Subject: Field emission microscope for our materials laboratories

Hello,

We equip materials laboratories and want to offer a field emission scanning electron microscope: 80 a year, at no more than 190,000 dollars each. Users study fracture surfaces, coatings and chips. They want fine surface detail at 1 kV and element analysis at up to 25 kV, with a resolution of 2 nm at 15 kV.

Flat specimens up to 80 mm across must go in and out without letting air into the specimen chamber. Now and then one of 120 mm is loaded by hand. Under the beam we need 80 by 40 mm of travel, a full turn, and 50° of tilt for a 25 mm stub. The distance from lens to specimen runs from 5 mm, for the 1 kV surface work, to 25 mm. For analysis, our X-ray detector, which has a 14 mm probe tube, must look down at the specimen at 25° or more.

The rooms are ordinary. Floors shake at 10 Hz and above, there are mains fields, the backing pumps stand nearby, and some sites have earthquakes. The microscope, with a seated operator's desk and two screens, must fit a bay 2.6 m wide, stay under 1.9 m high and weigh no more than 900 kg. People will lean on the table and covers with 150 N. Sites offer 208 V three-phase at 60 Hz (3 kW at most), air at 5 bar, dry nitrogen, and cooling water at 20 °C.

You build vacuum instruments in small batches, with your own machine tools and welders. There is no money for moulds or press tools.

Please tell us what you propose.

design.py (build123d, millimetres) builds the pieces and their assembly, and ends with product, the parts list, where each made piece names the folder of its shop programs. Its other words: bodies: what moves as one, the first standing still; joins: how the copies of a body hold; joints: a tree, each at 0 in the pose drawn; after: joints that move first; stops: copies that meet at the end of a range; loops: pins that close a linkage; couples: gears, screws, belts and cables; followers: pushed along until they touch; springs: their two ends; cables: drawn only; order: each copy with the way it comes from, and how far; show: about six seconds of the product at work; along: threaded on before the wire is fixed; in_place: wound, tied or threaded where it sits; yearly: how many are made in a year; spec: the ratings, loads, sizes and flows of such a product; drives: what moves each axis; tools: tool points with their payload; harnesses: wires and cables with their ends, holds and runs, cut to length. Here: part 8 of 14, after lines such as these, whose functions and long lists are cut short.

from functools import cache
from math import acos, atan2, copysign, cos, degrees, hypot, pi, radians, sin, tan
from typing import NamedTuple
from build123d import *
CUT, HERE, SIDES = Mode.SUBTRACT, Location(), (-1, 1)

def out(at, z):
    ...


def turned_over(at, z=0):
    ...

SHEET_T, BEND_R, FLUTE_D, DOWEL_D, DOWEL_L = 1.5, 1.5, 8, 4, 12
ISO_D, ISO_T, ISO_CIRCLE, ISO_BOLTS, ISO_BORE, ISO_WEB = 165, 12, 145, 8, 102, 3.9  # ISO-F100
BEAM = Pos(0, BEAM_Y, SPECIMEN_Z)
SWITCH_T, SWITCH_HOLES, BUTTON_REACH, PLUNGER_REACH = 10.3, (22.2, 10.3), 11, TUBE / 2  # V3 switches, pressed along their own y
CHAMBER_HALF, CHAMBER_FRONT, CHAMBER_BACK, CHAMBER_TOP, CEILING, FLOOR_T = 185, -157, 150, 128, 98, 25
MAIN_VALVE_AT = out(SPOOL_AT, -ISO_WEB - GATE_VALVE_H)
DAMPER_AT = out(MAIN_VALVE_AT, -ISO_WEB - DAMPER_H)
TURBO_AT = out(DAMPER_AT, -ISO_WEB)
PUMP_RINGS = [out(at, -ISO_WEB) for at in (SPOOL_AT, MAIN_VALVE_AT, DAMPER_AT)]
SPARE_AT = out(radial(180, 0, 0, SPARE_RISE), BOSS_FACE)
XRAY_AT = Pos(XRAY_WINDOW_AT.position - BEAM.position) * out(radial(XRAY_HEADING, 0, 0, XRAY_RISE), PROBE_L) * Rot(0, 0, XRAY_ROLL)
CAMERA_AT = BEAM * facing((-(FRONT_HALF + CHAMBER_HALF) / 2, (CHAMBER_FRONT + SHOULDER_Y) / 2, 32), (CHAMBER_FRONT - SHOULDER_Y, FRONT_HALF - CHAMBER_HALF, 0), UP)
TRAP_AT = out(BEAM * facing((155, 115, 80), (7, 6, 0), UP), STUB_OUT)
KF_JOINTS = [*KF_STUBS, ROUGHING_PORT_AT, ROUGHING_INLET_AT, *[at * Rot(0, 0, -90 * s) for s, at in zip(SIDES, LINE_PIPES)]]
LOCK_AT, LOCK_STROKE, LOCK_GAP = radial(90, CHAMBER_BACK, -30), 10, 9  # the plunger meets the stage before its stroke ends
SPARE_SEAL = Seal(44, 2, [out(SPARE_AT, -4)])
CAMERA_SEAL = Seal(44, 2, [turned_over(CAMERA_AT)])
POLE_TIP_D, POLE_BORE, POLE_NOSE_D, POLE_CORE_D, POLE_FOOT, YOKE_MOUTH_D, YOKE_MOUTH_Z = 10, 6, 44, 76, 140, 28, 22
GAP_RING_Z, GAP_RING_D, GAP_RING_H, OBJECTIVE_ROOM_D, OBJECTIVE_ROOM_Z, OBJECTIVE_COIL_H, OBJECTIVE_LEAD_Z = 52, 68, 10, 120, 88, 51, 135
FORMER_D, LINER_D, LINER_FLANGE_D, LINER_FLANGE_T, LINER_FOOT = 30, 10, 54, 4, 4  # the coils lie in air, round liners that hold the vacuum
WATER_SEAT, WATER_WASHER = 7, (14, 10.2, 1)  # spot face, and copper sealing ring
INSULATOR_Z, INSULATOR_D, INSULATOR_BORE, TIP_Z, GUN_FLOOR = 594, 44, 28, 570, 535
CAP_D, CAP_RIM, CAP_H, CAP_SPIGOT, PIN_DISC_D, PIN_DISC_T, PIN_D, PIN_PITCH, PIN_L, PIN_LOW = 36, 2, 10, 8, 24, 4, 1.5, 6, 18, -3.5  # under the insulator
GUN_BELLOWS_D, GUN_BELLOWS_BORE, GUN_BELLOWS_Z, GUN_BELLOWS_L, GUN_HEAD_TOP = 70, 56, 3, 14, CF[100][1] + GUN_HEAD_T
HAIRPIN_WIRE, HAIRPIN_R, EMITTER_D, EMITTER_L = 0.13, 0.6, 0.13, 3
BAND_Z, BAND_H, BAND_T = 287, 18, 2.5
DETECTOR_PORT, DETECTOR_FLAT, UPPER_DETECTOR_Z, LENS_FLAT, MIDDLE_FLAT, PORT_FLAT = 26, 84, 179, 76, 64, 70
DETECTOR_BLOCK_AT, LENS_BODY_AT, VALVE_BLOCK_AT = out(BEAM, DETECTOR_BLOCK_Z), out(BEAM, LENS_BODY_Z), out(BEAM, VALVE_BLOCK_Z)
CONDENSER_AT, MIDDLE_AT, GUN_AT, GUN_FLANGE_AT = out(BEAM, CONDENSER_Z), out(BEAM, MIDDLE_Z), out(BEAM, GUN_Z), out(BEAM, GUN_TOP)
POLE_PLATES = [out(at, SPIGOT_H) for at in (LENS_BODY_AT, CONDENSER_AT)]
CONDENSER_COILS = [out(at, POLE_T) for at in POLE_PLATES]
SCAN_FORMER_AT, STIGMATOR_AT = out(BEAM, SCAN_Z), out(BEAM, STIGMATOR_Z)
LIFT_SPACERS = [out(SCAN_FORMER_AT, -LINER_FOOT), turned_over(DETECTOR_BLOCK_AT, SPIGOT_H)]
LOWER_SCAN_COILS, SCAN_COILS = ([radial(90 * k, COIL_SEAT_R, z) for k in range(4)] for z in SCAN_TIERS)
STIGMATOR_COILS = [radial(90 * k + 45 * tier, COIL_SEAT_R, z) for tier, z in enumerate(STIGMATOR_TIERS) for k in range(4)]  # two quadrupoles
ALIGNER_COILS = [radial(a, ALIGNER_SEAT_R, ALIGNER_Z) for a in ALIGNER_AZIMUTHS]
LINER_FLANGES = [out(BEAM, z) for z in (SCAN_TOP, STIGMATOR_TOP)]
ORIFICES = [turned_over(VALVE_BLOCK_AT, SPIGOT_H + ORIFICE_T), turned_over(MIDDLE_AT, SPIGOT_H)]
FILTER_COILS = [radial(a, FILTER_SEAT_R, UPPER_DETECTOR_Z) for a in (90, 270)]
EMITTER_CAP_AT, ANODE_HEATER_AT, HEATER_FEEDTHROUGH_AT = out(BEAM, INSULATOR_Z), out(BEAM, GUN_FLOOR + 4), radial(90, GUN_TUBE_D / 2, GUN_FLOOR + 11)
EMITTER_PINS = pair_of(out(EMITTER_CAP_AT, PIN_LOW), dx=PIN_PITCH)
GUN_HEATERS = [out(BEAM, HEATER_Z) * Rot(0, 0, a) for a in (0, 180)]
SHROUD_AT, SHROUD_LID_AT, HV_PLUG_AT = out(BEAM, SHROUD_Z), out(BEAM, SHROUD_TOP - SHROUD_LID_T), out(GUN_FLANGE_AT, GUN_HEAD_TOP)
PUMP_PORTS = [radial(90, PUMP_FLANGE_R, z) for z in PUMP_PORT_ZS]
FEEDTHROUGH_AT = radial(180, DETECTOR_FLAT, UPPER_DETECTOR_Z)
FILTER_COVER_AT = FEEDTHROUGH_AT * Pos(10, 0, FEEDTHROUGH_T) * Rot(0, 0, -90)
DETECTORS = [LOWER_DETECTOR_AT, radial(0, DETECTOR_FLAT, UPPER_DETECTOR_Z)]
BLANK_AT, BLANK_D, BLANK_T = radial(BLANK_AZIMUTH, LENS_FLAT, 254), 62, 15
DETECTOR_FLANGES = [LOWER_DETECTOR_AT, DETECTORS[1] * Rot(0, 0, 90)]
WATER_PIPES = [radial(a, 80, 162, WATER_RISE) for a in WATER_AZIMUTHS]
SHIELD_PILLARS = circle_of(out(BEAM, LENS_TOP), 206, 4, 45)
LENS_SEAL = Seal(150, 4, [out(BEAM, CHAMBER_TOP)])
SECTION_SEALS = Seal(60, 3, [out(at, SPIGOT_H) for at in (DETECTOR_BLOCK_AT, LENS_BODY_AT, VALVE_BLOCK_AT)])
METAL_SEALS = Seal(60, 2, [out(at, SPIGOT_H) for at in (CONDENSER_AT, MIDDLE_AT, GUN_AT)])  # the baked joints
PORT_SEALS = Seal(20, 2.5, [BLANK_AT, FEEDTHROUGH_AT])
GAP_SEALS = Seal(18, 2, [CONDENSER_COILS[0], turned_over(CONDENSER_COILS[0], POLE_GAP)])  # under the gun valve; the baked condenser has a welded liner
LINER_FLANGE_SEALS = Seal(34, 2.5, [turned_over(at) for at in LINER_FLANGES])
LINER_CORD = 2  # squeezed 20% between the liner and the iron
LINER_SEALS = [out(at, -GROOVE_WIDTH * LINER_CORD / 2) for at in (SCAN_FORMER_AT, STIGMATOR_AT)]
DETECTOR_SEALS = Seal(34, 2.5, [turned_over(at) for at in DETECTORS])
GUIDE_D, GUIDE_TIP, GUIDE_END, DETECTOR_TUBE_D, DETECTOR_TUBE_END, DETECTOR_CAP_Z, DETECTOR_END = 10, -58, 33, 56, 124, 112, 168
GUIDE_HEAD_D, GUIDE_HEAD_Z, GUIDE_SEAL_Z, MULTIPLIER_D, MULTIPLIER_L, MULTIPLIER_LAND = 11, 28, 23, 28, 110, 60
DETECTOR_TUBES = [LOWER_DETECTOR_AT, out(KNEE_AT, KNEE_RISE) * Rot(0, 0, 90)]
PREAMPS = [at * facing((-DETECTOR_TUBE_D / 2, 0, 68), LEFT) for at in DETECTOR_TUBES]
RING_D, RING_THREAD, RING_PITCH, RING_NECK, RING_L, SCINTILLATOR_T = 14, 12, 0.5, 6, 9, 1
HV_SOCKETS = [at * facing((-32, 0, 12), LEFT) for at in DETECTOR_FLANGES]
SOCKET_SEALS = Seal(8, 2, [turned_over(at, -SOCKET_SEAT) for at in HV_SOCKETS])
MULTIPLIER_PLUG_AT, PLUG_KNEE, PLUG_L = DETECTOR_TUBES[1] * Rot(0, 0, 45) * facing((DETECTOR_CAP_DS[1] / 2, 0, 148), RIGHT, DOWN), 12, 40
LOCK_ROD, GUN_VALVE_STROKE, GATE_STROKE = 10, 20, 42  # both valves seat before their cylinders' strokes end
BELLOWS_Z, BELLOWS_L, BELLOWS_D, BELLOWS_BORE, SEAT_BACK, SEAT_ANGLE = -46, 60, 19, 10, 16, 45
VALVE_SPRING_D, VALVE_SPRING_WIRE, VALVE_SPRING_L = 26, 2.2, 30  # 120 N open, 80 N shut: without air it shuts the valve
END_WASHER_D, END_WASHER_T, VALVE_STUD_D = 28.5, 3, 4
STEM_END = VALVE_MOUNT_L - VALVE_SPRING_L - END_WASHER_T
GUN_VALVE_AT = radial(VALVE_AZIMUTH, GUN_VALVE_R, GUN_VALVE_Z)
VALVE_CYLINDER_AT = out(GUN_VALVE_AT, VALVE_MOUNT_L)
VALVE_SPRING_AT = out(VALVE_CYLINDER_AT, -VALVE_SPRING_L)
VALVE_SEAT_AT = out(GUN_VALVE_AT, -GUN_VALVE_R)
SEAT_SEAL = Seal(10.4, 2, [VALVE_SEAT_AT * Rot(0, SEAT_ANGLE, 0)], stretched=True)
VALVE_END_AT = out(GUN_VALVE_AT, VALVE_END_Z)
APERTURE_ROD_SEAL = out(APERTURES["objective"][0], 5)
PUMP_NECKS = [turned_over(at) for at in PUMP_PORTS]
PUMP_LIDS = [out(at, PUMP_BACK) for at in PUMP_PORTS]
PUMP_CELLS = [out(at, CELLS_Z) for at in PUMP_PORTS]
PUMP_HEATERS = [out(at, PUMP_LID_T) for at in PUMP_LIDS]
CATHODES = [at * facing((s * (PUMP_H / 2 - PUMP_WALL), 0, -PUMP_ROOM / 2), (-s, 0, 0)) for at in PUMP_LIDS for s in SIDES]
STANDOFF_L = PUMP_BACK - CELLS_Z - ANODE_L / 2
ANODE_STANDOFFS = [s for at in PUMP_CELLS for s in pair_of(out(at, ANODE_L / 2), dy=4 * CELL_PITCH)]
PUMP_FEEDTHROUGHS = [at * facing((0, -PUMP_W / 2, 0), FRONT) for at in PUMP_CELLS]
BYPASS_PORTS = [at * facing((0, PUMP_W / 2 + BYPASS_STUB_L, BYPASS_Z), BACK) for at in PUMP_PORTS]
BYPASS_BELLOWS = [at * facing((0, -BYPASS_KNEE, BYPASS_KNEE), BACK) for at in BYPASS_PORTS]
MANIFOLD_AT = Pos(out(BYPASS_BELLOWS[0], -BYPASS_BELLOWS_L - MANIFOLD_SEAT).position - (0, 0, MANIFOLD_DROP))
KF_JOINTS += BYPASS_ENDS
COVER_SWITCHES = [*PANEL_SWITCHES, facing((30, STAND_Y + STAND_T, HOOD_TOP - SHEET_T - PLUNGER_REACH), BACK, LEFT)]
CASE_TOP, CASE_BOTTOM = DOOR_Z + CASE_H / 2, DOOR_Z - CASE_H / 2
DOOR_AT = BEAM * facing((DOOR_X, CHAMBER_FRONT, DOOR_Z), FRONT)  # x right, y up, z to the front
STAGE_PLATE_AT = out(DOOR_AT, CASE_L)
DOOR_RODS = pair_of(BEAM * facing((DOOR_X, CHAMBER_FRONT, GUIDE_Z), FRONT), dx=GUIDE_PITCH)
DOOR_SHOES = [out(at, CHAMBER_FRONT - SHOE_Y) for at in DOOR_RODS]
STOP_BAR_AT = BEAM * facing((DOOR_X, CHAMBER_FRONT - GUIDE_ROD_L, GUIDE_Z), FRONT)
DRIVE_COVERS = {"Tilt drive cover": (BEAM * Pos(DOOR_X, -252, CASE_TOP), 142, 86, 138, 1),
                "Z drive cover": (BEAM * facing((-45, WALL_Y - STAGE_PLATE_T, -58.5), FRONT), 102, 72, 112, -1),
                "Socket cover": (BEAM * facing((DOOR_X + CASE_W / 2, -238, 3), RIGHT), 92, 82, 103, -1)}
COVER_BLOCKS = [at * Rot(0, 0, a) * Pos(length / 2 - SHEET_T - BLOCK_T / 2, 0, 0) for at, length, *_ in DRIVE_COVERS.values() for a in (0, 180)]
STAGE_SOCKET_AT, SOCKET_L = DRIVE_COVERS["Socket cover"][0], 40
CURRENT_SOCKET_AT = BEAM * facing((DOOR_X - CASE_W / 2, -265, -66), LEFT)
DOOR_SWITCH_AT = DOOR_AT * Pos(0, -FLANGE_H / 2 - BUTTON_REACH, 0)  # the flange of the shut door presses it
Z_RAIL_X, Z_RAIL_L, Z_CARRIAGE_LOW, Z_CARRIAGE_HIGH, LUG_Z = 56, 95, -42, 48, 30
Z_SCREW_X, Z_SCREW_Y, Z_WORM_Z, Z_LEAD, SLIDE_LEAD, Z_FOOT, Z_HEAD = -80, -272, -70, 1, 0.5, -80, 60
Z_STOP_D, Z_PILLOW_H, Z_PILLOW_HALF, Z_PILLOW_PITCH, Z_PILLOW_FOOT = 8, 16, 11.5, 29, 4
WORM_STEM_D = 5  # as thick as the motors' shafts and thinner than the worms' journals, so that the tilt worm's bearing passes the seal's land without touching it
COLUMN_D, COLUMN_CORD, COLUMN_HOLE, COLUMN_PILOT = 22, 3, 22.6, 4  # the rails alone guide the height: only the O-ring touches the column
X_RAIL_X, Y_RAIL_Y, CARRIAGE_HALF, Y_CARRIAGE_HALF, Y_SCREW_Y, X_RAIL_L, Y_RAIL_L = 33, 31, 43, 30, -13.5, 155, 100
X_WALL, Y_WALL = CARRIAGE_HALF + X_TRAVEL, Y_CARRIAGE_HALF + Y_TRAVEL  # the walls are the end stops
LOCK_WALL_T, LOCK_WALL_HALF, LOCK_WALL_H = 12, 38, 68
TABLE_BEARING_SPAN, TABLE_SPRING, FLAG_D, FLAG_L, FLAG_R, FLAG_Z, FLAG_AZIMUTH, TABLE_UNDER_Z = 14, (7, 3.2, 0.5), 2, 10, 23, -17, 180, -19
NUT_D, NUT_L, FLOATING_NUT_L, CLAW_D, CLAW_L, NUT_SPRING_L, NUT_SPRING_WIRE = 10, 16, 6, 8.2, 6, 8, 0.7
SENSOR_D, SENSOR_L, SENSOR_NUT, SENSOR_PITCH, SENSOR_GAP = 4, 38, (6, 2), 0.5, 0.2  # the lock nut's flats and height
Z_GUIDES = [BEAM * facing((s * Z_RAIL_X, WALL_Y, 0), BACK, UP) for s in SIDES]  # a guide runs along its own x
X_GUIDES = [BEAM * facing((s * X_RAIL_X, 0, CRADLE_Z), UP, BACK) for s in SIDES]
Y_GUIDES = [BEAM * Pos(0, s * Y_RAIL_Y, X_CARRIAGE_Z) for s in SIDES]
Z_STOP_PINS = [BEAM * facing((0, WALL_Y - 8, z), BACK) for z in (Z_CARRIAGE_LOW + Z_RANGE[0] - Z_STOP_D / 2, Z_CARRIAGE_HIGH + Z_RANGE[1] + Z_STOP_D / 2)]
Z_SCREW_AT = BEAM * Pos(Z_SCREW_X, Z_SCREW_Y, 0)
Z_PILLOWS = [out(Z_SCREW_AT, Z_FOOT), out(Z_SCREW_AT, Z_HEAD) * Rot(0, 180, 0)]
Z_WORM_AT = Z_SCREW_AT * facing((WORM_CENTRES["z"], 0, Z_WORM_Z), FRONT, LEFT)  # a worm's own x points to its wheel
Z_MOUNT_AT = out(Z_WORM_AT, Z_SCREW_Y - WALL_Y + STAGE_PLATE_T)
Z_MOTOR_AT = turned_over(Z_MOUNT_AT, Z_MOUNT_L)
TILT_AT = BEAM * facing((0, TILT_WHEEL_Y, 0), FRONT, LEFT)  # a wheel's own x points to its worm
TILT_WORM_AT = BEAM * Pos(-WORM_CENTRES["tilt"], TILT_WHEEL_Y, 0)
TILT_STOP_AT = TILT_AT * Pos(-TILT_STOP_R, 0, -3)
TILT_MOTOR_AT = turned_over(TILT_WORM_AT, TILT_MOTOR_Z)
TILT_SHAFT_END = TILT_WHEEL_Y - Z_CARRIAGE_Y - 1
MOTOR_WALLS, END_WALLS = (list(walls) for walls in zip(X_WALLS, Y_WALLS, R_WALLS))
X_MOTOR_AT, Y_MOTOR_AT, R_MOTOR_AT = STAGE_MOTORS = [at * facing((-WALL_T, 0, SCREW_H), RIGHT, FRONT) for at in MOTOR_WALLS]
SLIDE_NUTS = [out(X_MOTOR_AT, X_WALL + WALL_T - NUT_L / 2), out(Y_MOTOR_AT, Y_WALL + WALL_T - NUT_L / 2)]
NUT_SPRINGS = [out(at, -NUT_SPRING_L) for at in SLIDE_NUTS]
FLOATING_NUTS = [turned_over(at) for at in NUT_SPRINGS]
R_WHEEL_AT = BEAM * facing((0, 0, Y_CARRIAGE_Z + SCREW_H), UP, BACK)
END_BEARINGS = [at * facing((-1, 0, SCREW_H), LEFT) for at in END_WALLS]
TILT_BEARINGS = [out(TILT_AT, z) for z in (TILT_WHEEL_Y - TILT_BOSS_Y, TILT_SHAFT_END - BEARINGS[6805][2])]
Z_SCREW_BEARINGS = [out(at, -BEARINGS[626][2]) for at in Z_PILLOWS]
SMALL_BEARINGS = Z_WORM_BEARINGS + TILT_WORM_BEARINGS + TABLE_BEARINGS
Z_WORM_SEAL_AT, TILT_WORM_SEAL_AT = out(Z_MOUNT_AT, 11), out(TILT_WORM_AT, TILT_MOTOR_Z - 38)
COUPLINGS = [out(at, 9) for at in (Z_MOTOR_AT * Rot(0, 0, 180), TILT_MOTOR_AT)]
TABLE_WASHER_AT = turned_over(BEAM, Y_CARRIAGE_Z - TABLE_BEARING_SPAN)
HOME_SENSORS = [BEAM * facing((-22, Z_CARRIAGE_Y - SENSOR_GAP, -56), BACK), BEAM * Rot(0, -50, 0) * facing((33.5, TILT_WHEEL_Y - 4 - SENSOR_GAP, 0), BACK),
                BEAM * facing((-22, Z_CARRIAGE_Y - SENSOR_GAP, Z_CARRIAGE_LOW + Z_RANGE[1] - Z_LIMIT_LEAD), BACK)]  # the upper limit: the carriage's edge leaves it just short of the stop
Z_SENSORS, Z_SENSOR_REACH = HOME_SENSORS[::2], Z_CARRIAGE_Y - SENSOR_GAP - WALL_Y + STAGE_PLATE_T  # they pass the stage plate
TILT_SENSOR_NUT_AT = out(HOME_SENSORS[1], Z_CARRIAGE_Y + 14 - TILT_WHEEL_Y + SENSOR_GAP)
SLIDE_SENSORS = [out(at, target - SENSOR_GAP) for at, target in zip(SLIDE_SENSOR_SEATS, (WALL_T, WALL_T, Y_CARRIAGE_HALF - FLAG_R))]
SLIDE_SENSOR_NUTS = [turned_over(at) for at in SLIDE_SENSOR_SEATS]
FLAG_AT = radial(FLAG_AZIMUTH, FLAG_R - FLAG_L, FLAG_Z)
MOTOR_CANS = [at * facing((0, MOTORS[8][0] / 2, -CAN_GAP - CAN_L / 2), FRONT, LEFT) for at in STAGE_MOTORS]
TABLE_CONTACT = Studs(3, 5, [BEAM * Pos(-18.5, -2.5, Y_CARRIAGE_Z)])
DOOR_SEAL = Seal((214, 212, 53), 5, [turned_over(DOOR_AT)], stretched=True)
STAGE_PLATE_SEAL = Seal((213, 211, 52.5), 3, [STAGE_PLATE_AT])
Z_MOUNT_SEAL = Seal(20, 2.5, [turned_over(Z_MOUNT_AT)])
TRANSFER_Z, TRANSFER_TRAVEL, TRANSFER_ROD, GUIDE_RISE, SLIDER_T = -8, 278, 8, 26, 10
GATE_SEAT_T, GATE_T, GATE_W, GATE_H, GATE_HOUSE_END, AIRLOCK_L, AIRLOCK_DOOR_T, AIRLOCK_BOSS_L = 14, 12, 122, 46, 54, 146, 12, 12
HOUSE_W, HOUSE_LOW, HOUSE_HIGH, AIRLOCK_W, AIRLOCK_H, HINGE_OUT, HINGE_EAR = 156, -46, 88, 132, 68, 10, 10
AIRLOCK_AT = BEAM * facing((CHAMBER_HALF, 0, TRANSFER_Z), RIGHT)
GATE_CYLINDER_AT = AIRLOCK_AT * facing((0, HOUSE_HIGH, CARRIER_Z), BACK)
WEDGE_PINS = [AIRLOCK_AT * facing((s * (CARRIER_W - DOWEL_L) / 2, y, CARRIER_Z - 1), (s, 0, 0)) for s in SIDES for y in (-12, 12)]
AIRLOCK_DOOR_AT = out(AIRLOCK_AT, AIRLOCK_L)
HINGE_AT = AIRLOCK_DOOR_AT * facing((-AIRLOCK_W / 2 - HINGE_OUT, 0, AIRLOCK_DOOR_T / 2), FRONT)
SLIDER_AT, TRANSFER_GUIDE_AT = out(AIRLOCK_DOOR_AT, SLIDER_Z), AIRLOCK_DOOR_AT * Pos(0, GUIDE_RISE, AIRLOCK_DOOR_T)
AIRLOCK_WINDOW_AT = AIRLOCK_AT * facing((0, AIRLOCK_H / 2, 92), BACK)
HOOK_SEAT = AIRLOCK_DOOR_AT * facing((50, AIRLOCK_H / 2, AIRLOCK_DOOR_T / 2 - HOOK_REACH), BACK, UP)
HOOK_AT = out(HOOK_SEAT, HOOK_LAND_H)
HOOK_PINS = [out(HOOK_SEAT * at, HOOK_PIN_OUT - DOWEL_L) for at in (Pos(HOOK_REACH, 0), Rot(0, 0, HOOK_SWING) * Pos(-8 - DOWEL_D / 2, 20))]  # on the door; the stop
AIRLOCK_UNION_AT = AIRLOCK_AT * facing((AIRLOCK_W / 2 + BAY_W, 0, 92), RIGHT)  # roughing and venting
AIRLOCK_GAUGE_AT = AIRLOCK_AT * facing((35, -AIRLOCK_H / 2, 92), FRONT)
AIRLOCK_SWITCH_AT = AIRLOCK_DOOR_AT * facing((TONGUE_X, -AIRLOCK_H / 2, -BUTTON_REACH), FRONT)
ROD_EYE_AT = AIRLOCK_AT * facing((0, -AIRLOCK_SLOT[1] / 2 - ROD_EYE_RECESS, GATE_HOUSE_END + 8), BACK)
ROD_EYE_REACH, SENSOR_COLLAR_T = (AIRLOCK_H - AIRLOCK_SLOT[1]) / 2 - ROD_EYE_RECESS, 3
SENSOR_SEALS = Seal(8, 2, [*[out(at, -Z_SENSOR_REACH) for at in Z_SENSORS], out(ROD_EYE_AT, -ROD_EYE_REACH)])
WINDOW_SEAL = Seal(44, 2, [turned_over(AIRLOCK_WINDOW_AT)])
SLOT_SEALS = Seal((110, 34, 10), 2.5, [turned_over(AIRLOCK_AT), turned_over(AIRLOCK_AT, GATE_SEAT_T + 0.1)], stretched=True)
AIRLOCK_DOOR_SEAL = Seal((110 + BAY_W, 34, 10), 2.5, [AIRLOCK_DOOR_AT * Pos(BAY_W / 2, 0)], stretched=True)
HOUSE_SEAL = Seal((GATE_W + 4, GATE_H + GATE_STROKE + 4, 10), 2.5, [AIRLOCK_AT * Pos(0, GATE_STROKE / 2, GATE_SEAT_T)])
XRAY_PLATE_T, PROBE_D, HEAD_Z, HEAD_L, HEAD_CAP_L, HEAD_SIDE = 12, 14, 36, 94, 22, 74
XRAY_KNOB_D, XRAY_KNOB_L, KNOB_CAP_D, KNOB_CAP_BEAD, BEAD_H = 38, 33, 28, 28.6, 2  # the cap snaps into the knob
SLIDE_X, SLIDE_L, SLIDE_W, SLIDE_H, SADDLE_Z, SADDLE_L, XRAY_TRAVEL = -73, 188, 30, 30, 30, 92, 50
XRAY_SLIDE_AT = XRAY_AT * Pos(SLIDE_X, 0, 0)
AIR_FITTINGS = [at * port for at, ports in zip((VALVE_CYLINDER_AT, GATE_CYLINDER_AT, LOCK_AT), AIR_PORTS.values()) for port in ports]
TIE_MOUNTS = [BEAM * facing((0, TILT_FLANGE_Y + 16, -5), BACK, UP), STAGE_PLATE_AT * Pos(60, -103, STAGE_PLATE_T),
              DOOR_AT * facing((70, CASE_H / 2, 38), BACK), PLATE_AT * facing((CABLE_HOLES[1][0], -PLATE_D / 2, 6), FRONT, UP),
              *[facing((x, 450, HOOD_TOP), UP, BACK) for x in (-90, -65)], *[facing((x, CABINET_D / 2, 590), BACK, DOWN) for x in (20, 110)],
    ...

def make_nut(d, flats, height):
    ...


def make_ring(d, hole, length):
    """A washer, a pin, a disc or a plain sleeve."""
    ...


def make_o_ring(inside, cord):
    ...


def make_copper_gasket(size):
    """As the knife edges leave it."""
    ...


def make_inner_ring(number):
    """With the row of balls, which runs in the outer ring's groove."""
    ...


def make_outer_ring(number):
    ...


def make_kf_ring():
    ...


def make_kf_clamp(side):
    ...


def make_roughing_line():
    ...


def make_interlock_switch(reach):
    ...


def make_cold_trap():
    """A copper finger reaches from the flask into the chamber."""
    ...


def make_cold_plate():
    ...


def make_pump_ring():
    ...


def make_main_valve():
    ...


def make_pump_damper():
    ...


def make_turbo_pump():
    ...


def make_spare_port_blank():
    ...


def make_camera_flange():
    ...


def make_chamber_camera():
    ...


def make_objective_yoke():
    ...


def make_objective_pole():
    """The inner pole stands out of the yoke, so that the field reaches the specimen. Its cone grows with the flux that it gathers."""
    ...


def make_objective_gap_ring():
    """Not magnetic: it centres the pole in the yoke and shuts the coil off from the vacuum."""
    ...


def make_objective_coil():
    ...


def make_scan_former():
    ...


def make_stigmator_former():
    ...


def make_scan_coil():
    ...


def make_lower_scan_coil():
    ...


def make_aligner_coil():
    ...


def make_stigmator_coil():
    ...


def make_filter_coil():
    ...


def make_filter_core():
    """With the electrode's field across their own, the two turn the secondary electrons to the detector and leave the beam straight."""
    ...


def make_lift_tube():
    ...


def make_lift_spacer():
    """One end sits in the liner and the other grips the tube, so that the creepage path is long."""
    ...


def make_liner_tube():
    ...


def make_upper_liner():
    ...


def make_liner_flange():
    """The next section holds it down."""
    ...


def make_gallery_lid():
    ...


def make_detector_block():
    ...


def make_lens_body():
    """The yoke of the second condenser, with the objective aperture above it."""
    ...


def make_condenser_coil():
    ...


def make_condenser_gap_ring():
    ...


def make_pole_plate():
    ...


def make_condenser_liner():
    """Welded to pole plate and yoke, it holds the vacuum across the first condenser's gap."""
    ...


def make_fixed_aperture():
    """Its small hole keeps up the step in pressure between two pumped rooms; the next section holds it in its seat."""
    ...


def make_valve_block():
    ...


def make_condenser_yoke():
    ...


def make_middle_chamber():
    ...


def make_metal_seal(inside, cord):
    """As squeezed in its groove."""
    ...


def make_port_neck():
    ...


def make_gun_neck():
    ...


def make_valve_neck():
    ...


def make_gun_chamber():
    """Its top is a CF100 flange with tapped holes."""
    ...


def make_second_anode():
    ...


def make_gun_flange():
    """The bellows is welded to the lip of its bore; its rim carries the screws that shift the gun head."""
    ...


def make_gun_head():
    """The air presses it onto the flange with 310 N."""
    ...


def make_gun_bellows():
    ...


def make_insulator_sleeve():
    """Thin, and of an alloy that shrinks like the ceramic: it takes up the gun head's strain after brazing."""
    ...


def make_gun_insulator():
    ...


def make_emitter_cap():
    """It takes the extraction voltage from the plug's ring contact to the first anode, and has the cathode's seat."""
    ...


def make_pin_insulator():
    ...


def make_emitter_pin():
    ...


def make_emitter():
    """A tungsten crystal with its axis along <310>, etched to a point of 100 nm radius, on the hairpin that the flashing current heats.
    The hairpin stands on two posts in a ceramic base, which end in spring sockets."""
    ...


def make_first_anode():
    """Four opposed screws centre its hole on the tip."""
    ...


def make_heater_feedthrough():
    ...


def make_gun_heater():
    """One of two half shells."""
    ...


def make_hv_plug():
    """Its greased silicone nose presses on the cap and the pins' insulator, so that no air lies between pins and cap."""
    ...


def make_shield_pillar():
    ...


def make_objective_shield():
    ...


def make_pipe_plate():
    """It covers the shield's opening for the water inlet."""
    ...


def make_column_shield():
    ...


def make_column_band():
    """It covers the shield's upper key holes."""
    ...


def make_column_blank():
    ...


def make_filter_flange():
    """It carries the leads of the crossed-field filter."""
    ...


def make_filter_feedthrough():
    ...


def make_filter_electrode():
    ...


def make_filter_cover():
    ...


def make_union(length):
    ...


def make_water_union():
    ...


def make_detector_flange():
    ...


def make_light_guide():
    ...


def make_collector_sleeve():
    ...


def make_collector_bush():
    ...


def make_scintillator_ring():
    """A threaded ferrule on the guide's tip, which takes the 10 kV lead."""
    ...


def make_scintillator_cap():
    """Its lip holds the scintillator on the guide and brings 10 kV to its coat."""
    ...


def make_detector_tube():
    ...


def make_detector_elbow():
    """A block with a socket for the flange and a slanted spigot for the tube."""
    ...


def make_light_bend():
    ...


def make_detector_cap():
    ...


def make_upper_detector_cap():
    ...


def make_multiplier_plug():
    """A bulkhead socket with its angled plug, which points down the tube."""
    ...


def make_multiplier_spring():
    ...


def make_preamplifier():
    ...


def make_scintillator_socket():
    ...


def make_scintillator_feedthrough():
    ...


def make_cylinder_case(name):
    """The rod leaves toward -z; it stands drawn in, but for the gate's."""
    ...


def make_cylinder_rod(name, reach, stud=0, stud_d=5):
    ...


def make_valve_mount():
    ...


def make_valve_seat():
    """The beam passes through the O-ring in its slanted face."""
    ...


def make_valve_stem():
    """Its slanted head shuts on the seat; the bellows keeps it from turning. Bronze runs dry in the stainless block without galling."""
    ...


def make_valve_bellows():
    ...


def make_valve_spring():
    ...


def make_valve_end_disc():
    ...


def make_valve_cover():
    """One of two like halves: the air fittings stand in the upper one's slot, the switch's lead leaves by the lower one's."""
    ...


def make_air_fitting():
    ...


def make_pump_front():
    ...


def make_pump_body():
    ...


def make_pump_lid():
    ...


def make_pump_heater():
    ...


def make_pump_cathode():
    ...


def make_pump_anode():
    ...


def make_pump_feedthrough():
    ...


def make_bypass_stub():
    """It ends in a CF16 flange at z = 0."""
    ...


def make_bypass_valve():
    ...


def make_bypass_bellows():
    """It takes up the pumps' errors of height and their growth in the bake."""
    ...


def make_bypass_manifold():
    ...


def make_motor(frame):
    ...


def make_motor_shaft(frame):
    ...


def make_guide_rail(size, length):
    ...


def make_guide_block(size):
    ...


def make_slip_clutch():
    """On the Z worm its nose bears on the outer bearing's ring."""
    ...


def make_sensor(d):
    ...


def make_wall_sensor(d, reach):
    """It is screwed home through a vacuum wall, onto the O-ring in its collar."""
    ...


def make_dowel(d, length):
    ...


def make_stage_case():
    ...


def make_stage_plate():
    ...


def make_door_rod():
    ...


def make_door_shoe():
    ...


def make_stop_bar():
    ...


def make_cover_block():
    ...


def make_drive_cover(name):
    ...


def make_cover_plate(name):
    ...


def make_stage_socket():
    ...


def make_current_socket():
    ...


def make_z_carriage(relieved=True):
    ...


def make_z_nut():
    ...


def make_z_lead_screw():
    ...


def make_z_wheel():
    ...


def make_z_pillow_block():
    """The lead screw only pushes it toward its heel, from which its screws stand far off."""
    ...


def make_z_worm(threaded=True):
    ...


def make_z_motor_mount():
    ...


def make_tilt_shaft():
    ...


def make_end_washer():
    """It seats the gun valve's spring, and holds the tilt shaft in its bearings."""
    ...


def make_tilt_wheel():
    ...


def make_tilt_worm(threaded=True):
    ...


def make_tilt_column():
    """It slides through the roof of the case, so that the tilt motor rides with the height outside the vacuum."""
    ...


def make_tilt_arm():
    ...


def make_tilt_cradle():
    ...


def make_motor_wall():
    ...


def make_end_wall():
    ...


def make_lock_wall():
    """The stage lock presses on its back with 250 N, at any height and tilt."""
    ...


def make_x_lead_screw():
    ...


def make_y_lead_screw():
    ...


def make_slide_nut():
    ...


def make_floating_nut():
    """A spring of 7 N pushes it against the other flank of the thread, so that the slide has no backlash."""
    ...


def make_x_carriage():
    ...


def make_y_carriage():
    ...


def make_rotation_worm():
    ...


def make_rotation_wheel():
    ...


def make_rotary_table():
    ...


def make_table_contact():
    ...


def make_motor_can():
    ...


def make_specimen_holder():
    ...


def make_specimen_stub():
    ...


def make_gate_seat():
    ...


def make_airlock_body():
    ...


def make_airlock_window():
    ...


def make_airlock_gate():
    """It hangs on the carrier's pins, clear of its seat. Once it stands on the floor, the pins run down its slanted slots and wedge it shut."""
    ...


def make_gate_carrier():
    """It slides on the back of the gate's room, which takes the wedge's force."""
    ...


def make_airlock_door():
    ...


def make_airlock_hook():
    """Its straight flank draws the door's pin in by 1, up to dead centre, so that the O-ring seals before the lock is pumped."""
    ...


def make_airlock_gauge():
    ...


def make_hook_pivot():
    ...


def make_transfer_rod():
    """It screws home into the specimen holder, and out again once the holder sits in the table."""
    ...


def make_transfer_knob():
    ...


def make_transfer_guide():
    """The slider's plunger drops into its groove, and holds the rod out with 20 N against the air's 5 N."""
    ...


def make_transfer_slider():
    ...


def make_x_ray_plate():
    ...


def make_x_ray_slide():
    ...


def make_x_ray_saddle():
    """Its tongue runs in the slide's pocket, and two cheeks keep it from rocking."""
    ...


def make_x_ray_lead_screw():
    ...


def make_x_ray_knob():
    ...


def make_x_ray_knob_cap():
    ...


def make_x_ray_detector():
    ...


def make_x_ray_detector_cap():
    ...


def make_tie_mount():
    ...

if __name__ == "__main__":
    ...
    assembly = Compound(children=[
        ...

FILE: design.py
        *[at * make_pump_ring() for at in PUMP_RINGS],  # Pump ring
        MAIN_VALVE_AT * make_main_valve(),  # Main valve-1
        DAMPER_AT * make_pump_damper(),  # Pump damper-1
        TURBO_AT * make_turbo_pump(),  # Turbo pump-1
        *[at * make_kf_ring() for at in KF_JOINTS],  # KF ring
        *[at * make_kf_clamp(-1) for at in KF_JOINTS],  # KF clamp
        *[at * make_kf_clamp(1) for at in KF_JOINTS],  # KF clamp jaw
        turned_over(TRAP_AT, ISO_WEB) * make_cold_trap(),  # Cold trap-1
        HERE * make_roughing_line(),  # Roughing line-1
        BEAM * make_cold_plate(),  # Cold plate-1
        SPARE_SEAL.places[0] * make_o_ring(*SPARE_SEAL.size),  # Chamber port seal-1
        SPARE_AT * make_spare_port_blank(),  # Spare port blank-1
        CAMERA_SEAL.places[0] * make_o_ring(*CAMERA_SEAL.size),  # Chamber port seal-2
        CAMERA_AT * make_camera_flange(),  # Camera flange-1
        CAMERA_AT * make_chamber_camera(),  # Chamber camera-1
        DOOR_SWITCH_AT * make_interlock_switch(BUTTON_REACH),  # Door switch-1
        *[at * make_interlock_switch(PLUNGER_REACH) for at in COVER_SWITCHES],  # Cover switch
        # Column
        LENS_SEAL.places[0] * make_o_ring(*LENS_SEAL.size),  # Lens seal-1
        BEAM * make_objective_yoke(),  # Objective yoke-1
        out(BEAM, GAP_RING_Z) * make_objective_gap_ring(),  # Objective gap ring-1
        out(BEAM, GAP_RING_Z + GAP_RING_H / 2) * make_o_ring(POLE_NOSE_D, 2),  # Chamber port seal-3
        BEAM * make_objective_pole(),  # Objective pole-1
        out(BEAM, POLE_FOOT - OBJECTIVE_COIL_H) * make_objective_coil(),  # Objective coil-1
        SCAN_FORMER_AT * make_scan_former(),  # Scan former-1
        *[at * make_lower_scan_coil() for at in LOWER_SCAN_COILS],  # Lower scan coil
        *[at * make_scan_coil() for at in SCAN_COILS],  # Scan coil
        SCAN_FORMER_AT * make_liner_tube(),  # Liner tube-1
        STIGMATOR_AT * make_stigmator_former(),  # Stigmator former-1
        *[at * make_stigmator_coil() for at in STIGMATOR_COILS],  # Stigmator coil
        STIGMATOR_AT * make_upper_liner(),  # Upper liner-1
        *[at * make_liner_flange() for at in LINER_FLANGES],  # Liner flange
        *[at * make_o_ring(LINER_D, LINER_CORD) for at in LINER_SEALS],  # Small seal
        *[at * make_o_ring(*LINER_FLANGE_SEALS.size) for at in LINER_FLANGE_SEALS.places],  # Flange seal
        *[at * make_filter_core() for at in FILTER_COILS],  # Filter core
        BEAM * make_lift_tube(),  # Lift tube-1
        *[at * make_lift_spacer() for at in LIFT_SPACERS],  # Lift spacer
        *[at * make_filter_coil() for at in FILTER_COILS],  # Filter coil
        DETECTOR_BLOCK_AT * make_gallery_lid(),  # Gallery lid-1
        *[at * make_o_ring(*GAP_SEALS.size) for at in GAP_SEALS.places],  # Bore seal
        *[at * make_o_ring(*SECTION_SEALS.size) for at in SECTION_SEALS.places],  # Section seal
        DETECTOR_BLOCK_AT * make_detector_block(),  # Detector block-1
        *[at * make_condenser_coil() for at in CONDENSER_COILS],  # Condenser coil
        *[at * make_condenser_gap_ring() for at in CONDENSER_COILS],  # Condenser gap ring
        POLE_PLATES[0] * make_pole_plate(),  # Pole plate-1
        POLE_PLATES[1] * make_pole_plate(),  # Pole plate-2
        POLE_PLATES[1] * make_condenser_liner(),  # Condenser liner-1
        LENS_BODY_AT * make_lens_body(),  # Lens body-1
        *[at * make_shield_pillar() for at in SHIELD_PILLARS],  # Shield pillar
        BEAM * make_objective_shield(),  # Objective shield-1
        BEAM * make_pipe_plate(),  # Pipe plate-1
        BEAM * make_column_shield(),  # Column shield-1
        out(BEAM, BAND_Z) * make_column_band(),  # Column band-1
        *[at * make_port_neck() for at in PUMP_PORTS[:2] + PUMP_NECKS],  # Port neck
        VALVE_BLOCK_AT * make_valve_block(),  # Valve block-1
        *[at * make_valve_neck() for at in (GUN_VALVE_AT, XRAY_AT)],  # Valve neck
        *[at * make_metal_seal(*METAL_SEALS.size) for at in METAL_SEALS.seats],  # Metal seal
        *[at * make_fixed_aperture() for at in ORIFICES],  # Fixed aperture
        CONDENSER_AT * make_condenser_yoke(),  # Condenser yoke-1
        MIDDLE_AT * make_middle_chamber(),  # Middle chamber-1
        *[at * make_aligner_coil() for at in ALIGNER_COILS],  # Aligner coil
        # Gun
        GUN_AT * make_gun_chamber(),  # Gun chamber-1
        PUMP_PORTS[2] * make_gun_neck(),  # Gun neck-1
        out(BEAM, GUN_FLOOR) * make_second_anode(),  # Second anode-1
        ANODE_HEATER_AT * make_ring(62, 48.1, 6),  # Anode heater-1
        HEATER_FEEDTHROUGH_AT * make_heater_feedthrough(),  # Heater feedthrough-1
        *[at * make_gun_heater() for at in GUN_HEATERS],  # Gun heater
        GUN_FLANGE_AT * make_copper_gasket(100),  # Gun gasket-1
        GUN_FLANGE_AT * make_gun_flange(),  # Gun flange-1
        out(GUN_FLANGE_AT, GUN_BELLOWS_Z) * make_gun_bellows(),  # Gun bellows-1
        GUN_FLANGE_AT * make_gun_head(),  # Gun head-1
        GUN_FLANGE_AT * make_insulator_sleeve(),  # Insulator sleeve-1
        EMITTER_CAP_AT * make_gun_insulator(),  # Gun insulator-1
        EMITTER_CAP_AT * make_emitter_cap(),  # Emitter cap-1
        out(EMITTER_CAP_AT, CAP_SPIGOT - PIN_DISC_T) * make_pin_insulator(),  # Pin insulator-1
        *[at * make_emitter_pin() for at in EMITTER_PINS],  # Emitter pin
        out(BEAM, TIP_Z + EMITTER_L) * make_emitter(),  # Emitter-1
        out(BEAM, TIP_Z) * make_first_anode(),  # First anode-1
        HV_PLUG_AT * make_hv_plug(),  # HV plug-1
        # Gun valve
        *[at * make_copper_gasket(40) for at in [*PUMP_PORTS, GUN_VALVE_AT, XRAY_AT]],  # Neck gasket
        VALVE_SEAT_AT * make_valve_seat(),  # Valve seat-1
        SEAT_SEAL.places[0] * make_o_ring(*SEAT_SEAL.size),  # Seat seal-1
        GUN_VALVE_AT * make_valve_mount(),  # Valve mount-1

        out(GUN_VALVE_AT, BELLOWS_Z) * make_valve_bellows(),  # Valve bellows-1
        GUN_VALVE_AT * make_valve_stem(),  # Valve stem-1
        out(GUN_VALVE_AT, STEM_END) * make_end_washer(),  # End washer-1
        VALVE_SPRING_AT * make_valve_spring(),  # Valve spring-1
        VALVE_CYLINDER_AT * make_cylinder_case("gun valve"),  # Valve cylinder-1
        VALVE_CYLINDER_AT * make_cylinder_rod("gun valve", VALVE_SPRING_L, END_WASHER_T + 8, VALVE_STUD_D),  # Valve cylinder rod-1
        VALVE_END_AT * make_valve_end_disc(),  # Valve end disc-1
        *[at * make_air_fitting() for at in AIR_FITTINGS],  # Air fitting
        *[GUN_VALVE_AT * Rot(0, 0, a) * make_valve_cover() for a in (0, 180)],  # Valve cover
        # Ports and detectors
        *[at * make_o_ring(*PORT_SEALS.size) for at in PORT_SEALS.places],  # Port seal
        BLANK_AT * make_column_blank(),  # Column blank-1
        FEEDTHROUGH_AT * make_filter_flange(),  # Filter flange-1
        FEEDTHROUGH_AT * make_filter_feedthrough(),  # Filter feedthrough-1
        out(FEEDTHROUGH_AT, 10 - DETECTOR_FLAT) * make_filter_electrode(),  # Filter electrode-1
        FILTER_COVER_AT * make_filter_cover(),  # Filter cover-1
        *[at * make_water_union() for at in WATER_PIPES],  # Water union
        *[out(at, WATER_SEAT) * make_ring(*WATER_WASHER) for at in WATER_PIPES],  # Water washer
        *[at * make_detector_flange() for at in DETECTOR_FLANGES],  # Detector flange
        *[at * make_light_guide() for at in DETECTORS],  # Light guide
        *[out(at, GUIDE_TIP - SCINTILLATOR_T) * make_ring(GUIDE_D, 0, SCINTILLATOR_T) for at in DETECTORS],  # Scintillator
        *[out(at, GUIDE_TIP) * make_scintillator_ring() for at in DETECTORS],  # Scintillator ring
        *[out(at, GUIDE_TIP) * make_scintillator_cap() for at in DETECTORS],  # Scintillator cap
        *[out(at, GUIDE_SEAL_Z) * make_o_ring(GUIDE_D, 2) for at in DETECTORS],  # Small seal
        *[at * make_collector_sleeve() for at in DETECTORS],  # Collector sleeve
        *[at * make_collector_bush() for at in DETECTORS],  # Collector bush
        *[at * make_o_ring(*DETECTOR_SEALS.size) for at in DETECTOR_SEALS.places],  # Flange seal
        DETECTORS[1] * make_detector_elbow(),  # Detector elbow-1
        DETECTORS[1] * make_light_bend(),  # Light bend-1
        *[out(at, GUIDE_END) * make_ring(MULTIPLIER_D, 0, MULTIPLIER_L) for at in DETECTOR_TUBES],
        *[out(at, GUIDE_END + MULTIPLIER_L) * make_multiplier_spring() for at in DETECTOR_TUBES],  # Multiplier spring
        *[at * make_detector_tube() for at in DETECTOR_TUBES],  # Detector tube
        DETECTOR_TUBES[0] * make_detector_cap(),  # Detector cap-1
        DETECTOR_TUBES[1] * make_upper_detector_cap(),  # Upper detector cap-1
        MULTIPLIER_PLUG_AT * make_multiplier_plug(),  # Multiplier plug-1
        *[at * make_preamplifier() for at in PREAMPS],  # Preamplifier
        HV_SOCKETS[0] * make_scintillator_socket(),  # Scintillator socket-1
        HV_SOCKETS[1] * make_scintillator_feedthrough(),  # Scintillator feedthrough-1
        # Stage
        DOOR_AT * make_stage_case(),  # Stage case-1
        *[at * make_door_shoe() for at in DOOR_SHOES],  # Door shoe
        DOOR_SEAL.places[0] * make_o_ring(*DOOR_SEAL.size),  # Door seal-1
        STAGE_PLATE_SEAL.places[0] * make_o_ring(*STAGE_PLATE_SEAL.size),  # Stage plate seal-1
        out(TILT_WORM_AT, CASE_TOP - 6) * make_o_ring(COLUMN_D, COLUMN_CORD),  # Column seal-1
        STAGE_PLATE_AT * make_stage_plate(),  # Stage plate-1
        *[at * make_dowel(Z_STOP_D, 30) for at in Z_STOP_PINS],  # Z stop pin
        *[at * make_guide_rail(12, Z_RAIL_L) for at in Z_GUIDES],  # Z rail
        *[at * make_guide_block(12) for at in Z_GUIDES],  # Z block
        Z_WORM_SEAL_AT * make_o_ring(6, 2),  # Worm seal-1
        TILT_WORM_SEAL_AT * make_o_ring(WORM_STEM_D, 2),  # Tilt worm seal-1
        *[at * make_slip_clutch() for at in COUPLINGS],  # Slip clutch
        Z_MOUNT_AT * make_z_motor_mount(),  # Z motor mount-1
        *[at * make_outer_ring(686) for at in SMALL_BEARINGS],  # Small bearing
        *[at * make_inner_ring(686) for at in SMALL_BEARINGS],  # Small bearing ring
        *[at * make_outer_ring(626) for at in Z_SCREW_BEARINGS],  # Z bearing
        *[at * make_inner_ring(626) for at in Z_SCREW_BEARINGS],  # Z bearing ring
        Z_WORM_AT * make_z_worm(),  # Z worm-1
        Z_MOUNT_SEAL.places[0] * make_o_ring(*Z_MOUNT_SEAL.size),  # Port seal-3
        Z_MOTOR_AT * make_motor(17),  # Stage motor-1
        Z_MOTOR_AT * make_motor_shaft(17),  # Stage motor shaft-1
        BEAM * make_z_carriage(),  # Z carriage-1
        Z_SCREW_AT * make_z_nut(),  # Z nut-1
        *[at * make_outer_ring(6805) for at in TILT_BEARINGS],  # Tilt bearing
        *[at * make_inner_ring(6805) for at in TILT_BEARINGS],  # Tilt bearing ring
        TILT_AT * make_tilt_shaft(),  # Tilt shaft-1
        TILT_AT * make_tilt_wheel(),  # Tilt wheel-1
        TILT_STOP_AT * make_dowel(DOWEL_D, DOWEL_L),  # Dowel pin-1
        BEAM * make_tilt_arm(),  # Tilt arm-1
        out(TILT_AT, TILT_SHAFT_END) * make_end_washer(),  # End washer-2
        Z_SCREW_AT * make_z_lead_screw(),  # Z lead screw-1
        out(Z_SCREW_AT, Z_WORM_Z) * make_z_wheel(),  # Z wheel-1
        *[at * make_z_pillow_block() for at in Z_PILLOWS],  # Z pillow block
        TILT_WORM_AT * make_tilt_worm(),  # Tilt worm-1
        TILT_WORM_AT * make_tilt_column(),  # Tilt column-1
        TILT_MOTOR_AT * make_motor(17),  # Stage motor-2
        TILT_MOTOR_AT * make_motor_shaft(17),  # Stage motor shaft-2
        *[at * make_motor_wall() for at in MOTOR_WALLS],  # Motor wall
        *[at * make_end_wall() for at in END_WALLS[1:]],  # End wall
        *[at * make_slide_nut() for at in SLIDE_NUTS],  # Slide nut
        *[at * make_ring(NUT_D, NUT_D - 2 * NUT_SPRING_WIRE, NUT_SPRING_L) for at in NUT_SPRINGS],  # Nut spring
        *[at * make_floating_nut() for at in FLOATING_NUTS],  # Floating nut
        *[at * make_outer_ring(684) for at in END_BEARINGS],  # End bearing
        *[at * make_inner_ring(684) for at in END_BEARINGS],  # End bearing ring
        BEAM * make_tilt_cradle(),  # Tilt cradle-1
        *[at * make_guide_rail(9, X_RAIL_L) for at in X_GUIDES],  # X rail
        *[at * make_guide_block(9) for at in X_GUIDES],  # Slide block
        END_WALLS[0] * make_lock_wall(),  # Lock wall-1
        BEAM * make_x_carriage(),  # X carriage-1
        *[at * make_guide_rail(9, Y_RAIL_L) for at in Y_GUIDES],  # Y rail
        *[at * make_guide_block(9) for at in Y_GUIDES],  # Slide block
        X_MOTOR_AT * make_motor(8),  # Vacuum motor-1
        X_MOTOR_AT * make_motor_shaft(8),  # Vacuum motor shaft-1
        X_MOTOR_AT * make_x_lead_screw(),  # X lead screw-1
        BEAM * make_y_carriage(),  # Y carriage-1
        Y_MOTOR_AT * make_motor(8),  # Vacuum motor-2
        Y_MOTOR_AT * make_motor_shaft(8),  # Vacuum motor shaft-2
        Y_MOTOR_AT * make_y_lead_screw(),  # Y lead screw-1
        R_MOTOR_AT * make_motor(8),  # Vacuum motor-3
        R_MOTOR_AT * make_motor_shaft(8),  # Vacuum motor shaft-3
        R_MOTOR_AT * make_rotation_worm(),  # Rotation worm-1
        BEAM * make_rotary_table(),  # Rotary table-1
        R_WHEEL_AT * make_rotation_wheel(),  # Rotation wheel-1
        TABLE_WASHER_AT * make_ring(*TABLE_SPRING),  # Table spring washer-1
        FLAG_AT * make_dowel(FLAG_D, FLAG_L),  # Table flag-1
        TABLE_CONTACT.seats[0] * make_table_contact(),  # Table contact-1
        *[at * make_motor_can() for at in MOTOR_CANS],  # Motor can
        *[at * make_wall_sensor(SENSOR_D, Z_SENSOR_REACH) for at in Z_SENSORS],  # Wall sensor
        *[at * make_sensor(SENSOR_D) for at in [HOME_SENSORS[1], *SLIDE_SENSORS]],  # Home sensor
        *[at * make_nut(SENSOR_D, *SENSOR_NUT) for at in [TILT_SENSOR_NUT_AT, *SLIDE_SENSOR_NUTS]],  # Home sensor nut
        BEAM * make_specimen_holder(),  # Specimen holder-1
        BEAM * make_specimen_stub(),  # Specimen stub-1
        *[at * make_tie_mount() for at in TIE_MOUNTS],  # Tie mount
        STAGE_SOCKET_AT * make_stage_socket(),  # Stage socket-1
        CURRENT_SOCKET_AT * make_current_socket(),  # Current socket-1
        *[at * make_cover_block() for at in COVER_BLOCKS],  # Cover block
        DRIVE_COVERS["Tilt drive cover"][0] * make_drive_cover("Tilt drive cover"),  # Tilt drive cover-1
        DRIVE_COVERS["Tilt drive cover"][0] * make_cover_plate("Tilt drive cover"),  # Tilt drive cover plate-1
        DRIVE_COVERS["Z drive cover"][0] * make_drive_cover("Z drive cover"),  # Z drive cover-1
        DRIVE_COVERS["Z drive cover"][0] * make_cover_plate("Z drive cover"),  # Z drive cover plate-1
        DRIVE_COVERS["Socket cover"][0] * make_drive_cover("Socket cover"),  # Socket cover-1
        DRIVE_COVERS["Socket cover"][0] * make_cover_plate("Socket cover"),  # Socket cover plate-1
        *[at * make_door_rod() for at in DOOR_RODS],  # Door rod
        STOP_BAR_AT * make_stop_bar(),  # Stop bar-1
        # Airlock
        *[at * make_o_ring(*SLOT_SEALS.size) for at in SLOT_SEALS.places],  # Slot seal
        AIRLOCK_DOOR_SEAL.places[0] * make_o_ring(*AIRLOCK_DOOR_SEAL.size),  # Airlock door seal-1
        *[at * make_o_ring(8, 2) for at in [out(GATE_CYLINDER_AT, -1.3), out(AIRLOCK_DOOR_AT, 6), APERTURE_ROD_SEAL]],  # Rod seal
        *[at * make_o_ring(8, 2) for at in SOCKET_SEALS.places + SENSOR_SEALS.places],  # Rod seal
        AIRLOCK_AT * make_airlock_body(),  # Airlock body-1
        WINDOW_SEAL.places[0] * make_o_ring(*WINDOW_SEAL.size),  # Chamber port seal-4
        AIRLOCK_WINDOW_AT * make_airlock_window(),  # Airlock window-1
        AIRLOCK_AT * make_airlock_gate(),  # Airlock gate-1
        AIRLOCK_AT * make_gate_carrier(),  # Gate carrier-1
        *[at * make_dowel(DOWEL_D, DOWEL_L) for at in WEDGE_PINS],  # Dowel pin
        HOUSE_SEAL.places[0] * make_o_ring(*HOUSE_SEAL.size),  # Gate house seal-1
        AIRLOCK_AT * make_gate_seat(),  # Gate seat-1
        GATE_CYLINDER_AT * make_cylinder_case("gate"),  # Gate cylinder-1
        GATE_CYLINDER_AT * make_cylinder_rod("gate", HOUSE_HIGH - GATE_H / 2, 8),  # Gate cylinder rod-1
        out(AIRLOCK_UNION_AT, -8) * make_union(38),  # Airlock union-1
        AIRLOCK_GAUGE_AT * make_airlock_gauge(),  # Airlock gauge-1
        AIRLOCK_SWITCH_AT * make_interlock_switch(BUTTON_REACH),  # Door switch-2
        ROD_EYE_AT * make_wall_sensor(5, ROD_EYE_REACH),  # Rod eye-1
        AIRLOCK_DOOR_AT * make_airlock_door(),  # Airlock door-1
        TRANSFER_GUIDE_AT * make_transfer_guide(),  # Transfer guide-1
        AIRLOCK_DOOR_AT * make_transfer_rod(),  # Transfer rod-1
        SLIDER_AT * make_transfer_slider(),  # Transfer slider-1
        out(SLIDER_AT, SLIDER_T + 0.1) * make_transfer_knob(),  # Transfer knob-1
        out(HINGE_AT, -35) * make_dowel(6, 70),  # Airlock hinge pin-1
        HOOK_AT * make_airlock_hook(),  # Airlock hook-1
        HOOK_SEAT * make_hook_pivot(),  # Hook pivot-1
        *[at * make_dowel(DOWEL_D, DOWEL_L) for at in HOOK_PINS],  # Dowel pin
        # X-ray detector
        XRAY_AT * make_x_ray_plate(),  # X ray plate-1
        out(XRAY_AT, 7) * make_o_ring(PROBE_D, 2),  # Sleeve seal-1
        XRAY_SLIDE_AT * make_x_ray_slide(),  # X ray slide-1
        XRAY_SLIDE_AT * make_x_ray_saddle(),  # X ray saddle-1
        XRAY_SLIDE_AT * make_x_ray_lead_screw(),  # X ray lead screw-1
        XRAY_SLIDE_AT * make_x_ray_knob(),  # X ray knob-1
        out(XRAY_SLIDE_AT, SLIDE_L + XRAY_KNOB_L - 4) * make_x_ray_knob_cap(),  # X ray knob cap-1
        XRAY_AT * make_x_ray_detector(),  # X ray detector-1
        out(XRAY_AT, HEAD_Z + HEAD_L) * make_x_ray_detector_cap(),  # X ray detector cap-1
        # Stage lock
        out(LOCK_AT, -1.3) * make_o_ring(LOCK_ROD, 2),  # Small seal-5
        LOCK_AT * make_cylinder_case("lock"),  # Lock cylinder-1
        LOCK_AT * make_cylinder_rod("lock", CHAMBER_BACK - X_WALL - LOCK_WALL_T - LOCK_GAP),  # Lock cylinder rod-1
        # Ion pumps
        *[at * make_pump_front() for at in PUMP_PORTS],  # Pump front
        *[at * make_pump_body() for at in PUMP_PORTS],  # Pump body
        *[at * make_pump_lid() for at in PUMP_LIDS],  # Pump lid
        *[at * make_pump_heater() for at in PUMP_HEATERS],  # Pump heater
        *[at * make_pump_cathode() for at in CATHODES],  # Pump cathode
        *[at * make_pump_anode() for at in PUMP_CELLS],  # Pump anode
        *[at * make_ring(10, 0, STANDOFF_L) for at in ANODE_STANDOFFS],  # Anode standoff
        *[at * make_pump_feedthrough() for at in PUMP_FEEDTHROUGHS],  # Pump feedthrough
        *[at * make_bypass_stub() for at in BYPASS_PORTS],  # Bypass stub
        *[at * make_copper_gasket(16) for at in BYPASS_PORTS + BYPASS_BELLOWS],  # Bypass gasket
        *[at * make_bypass_valve() for at in BYPASS_PORTS],  # Bypass valve
        *[at * make_bypass_bellows() for at in BYPASS_BELLOWS],  # Bypass bellows
        MANIFOLD_AT * make_bypass_manifold(),  # Bypass manifold-1
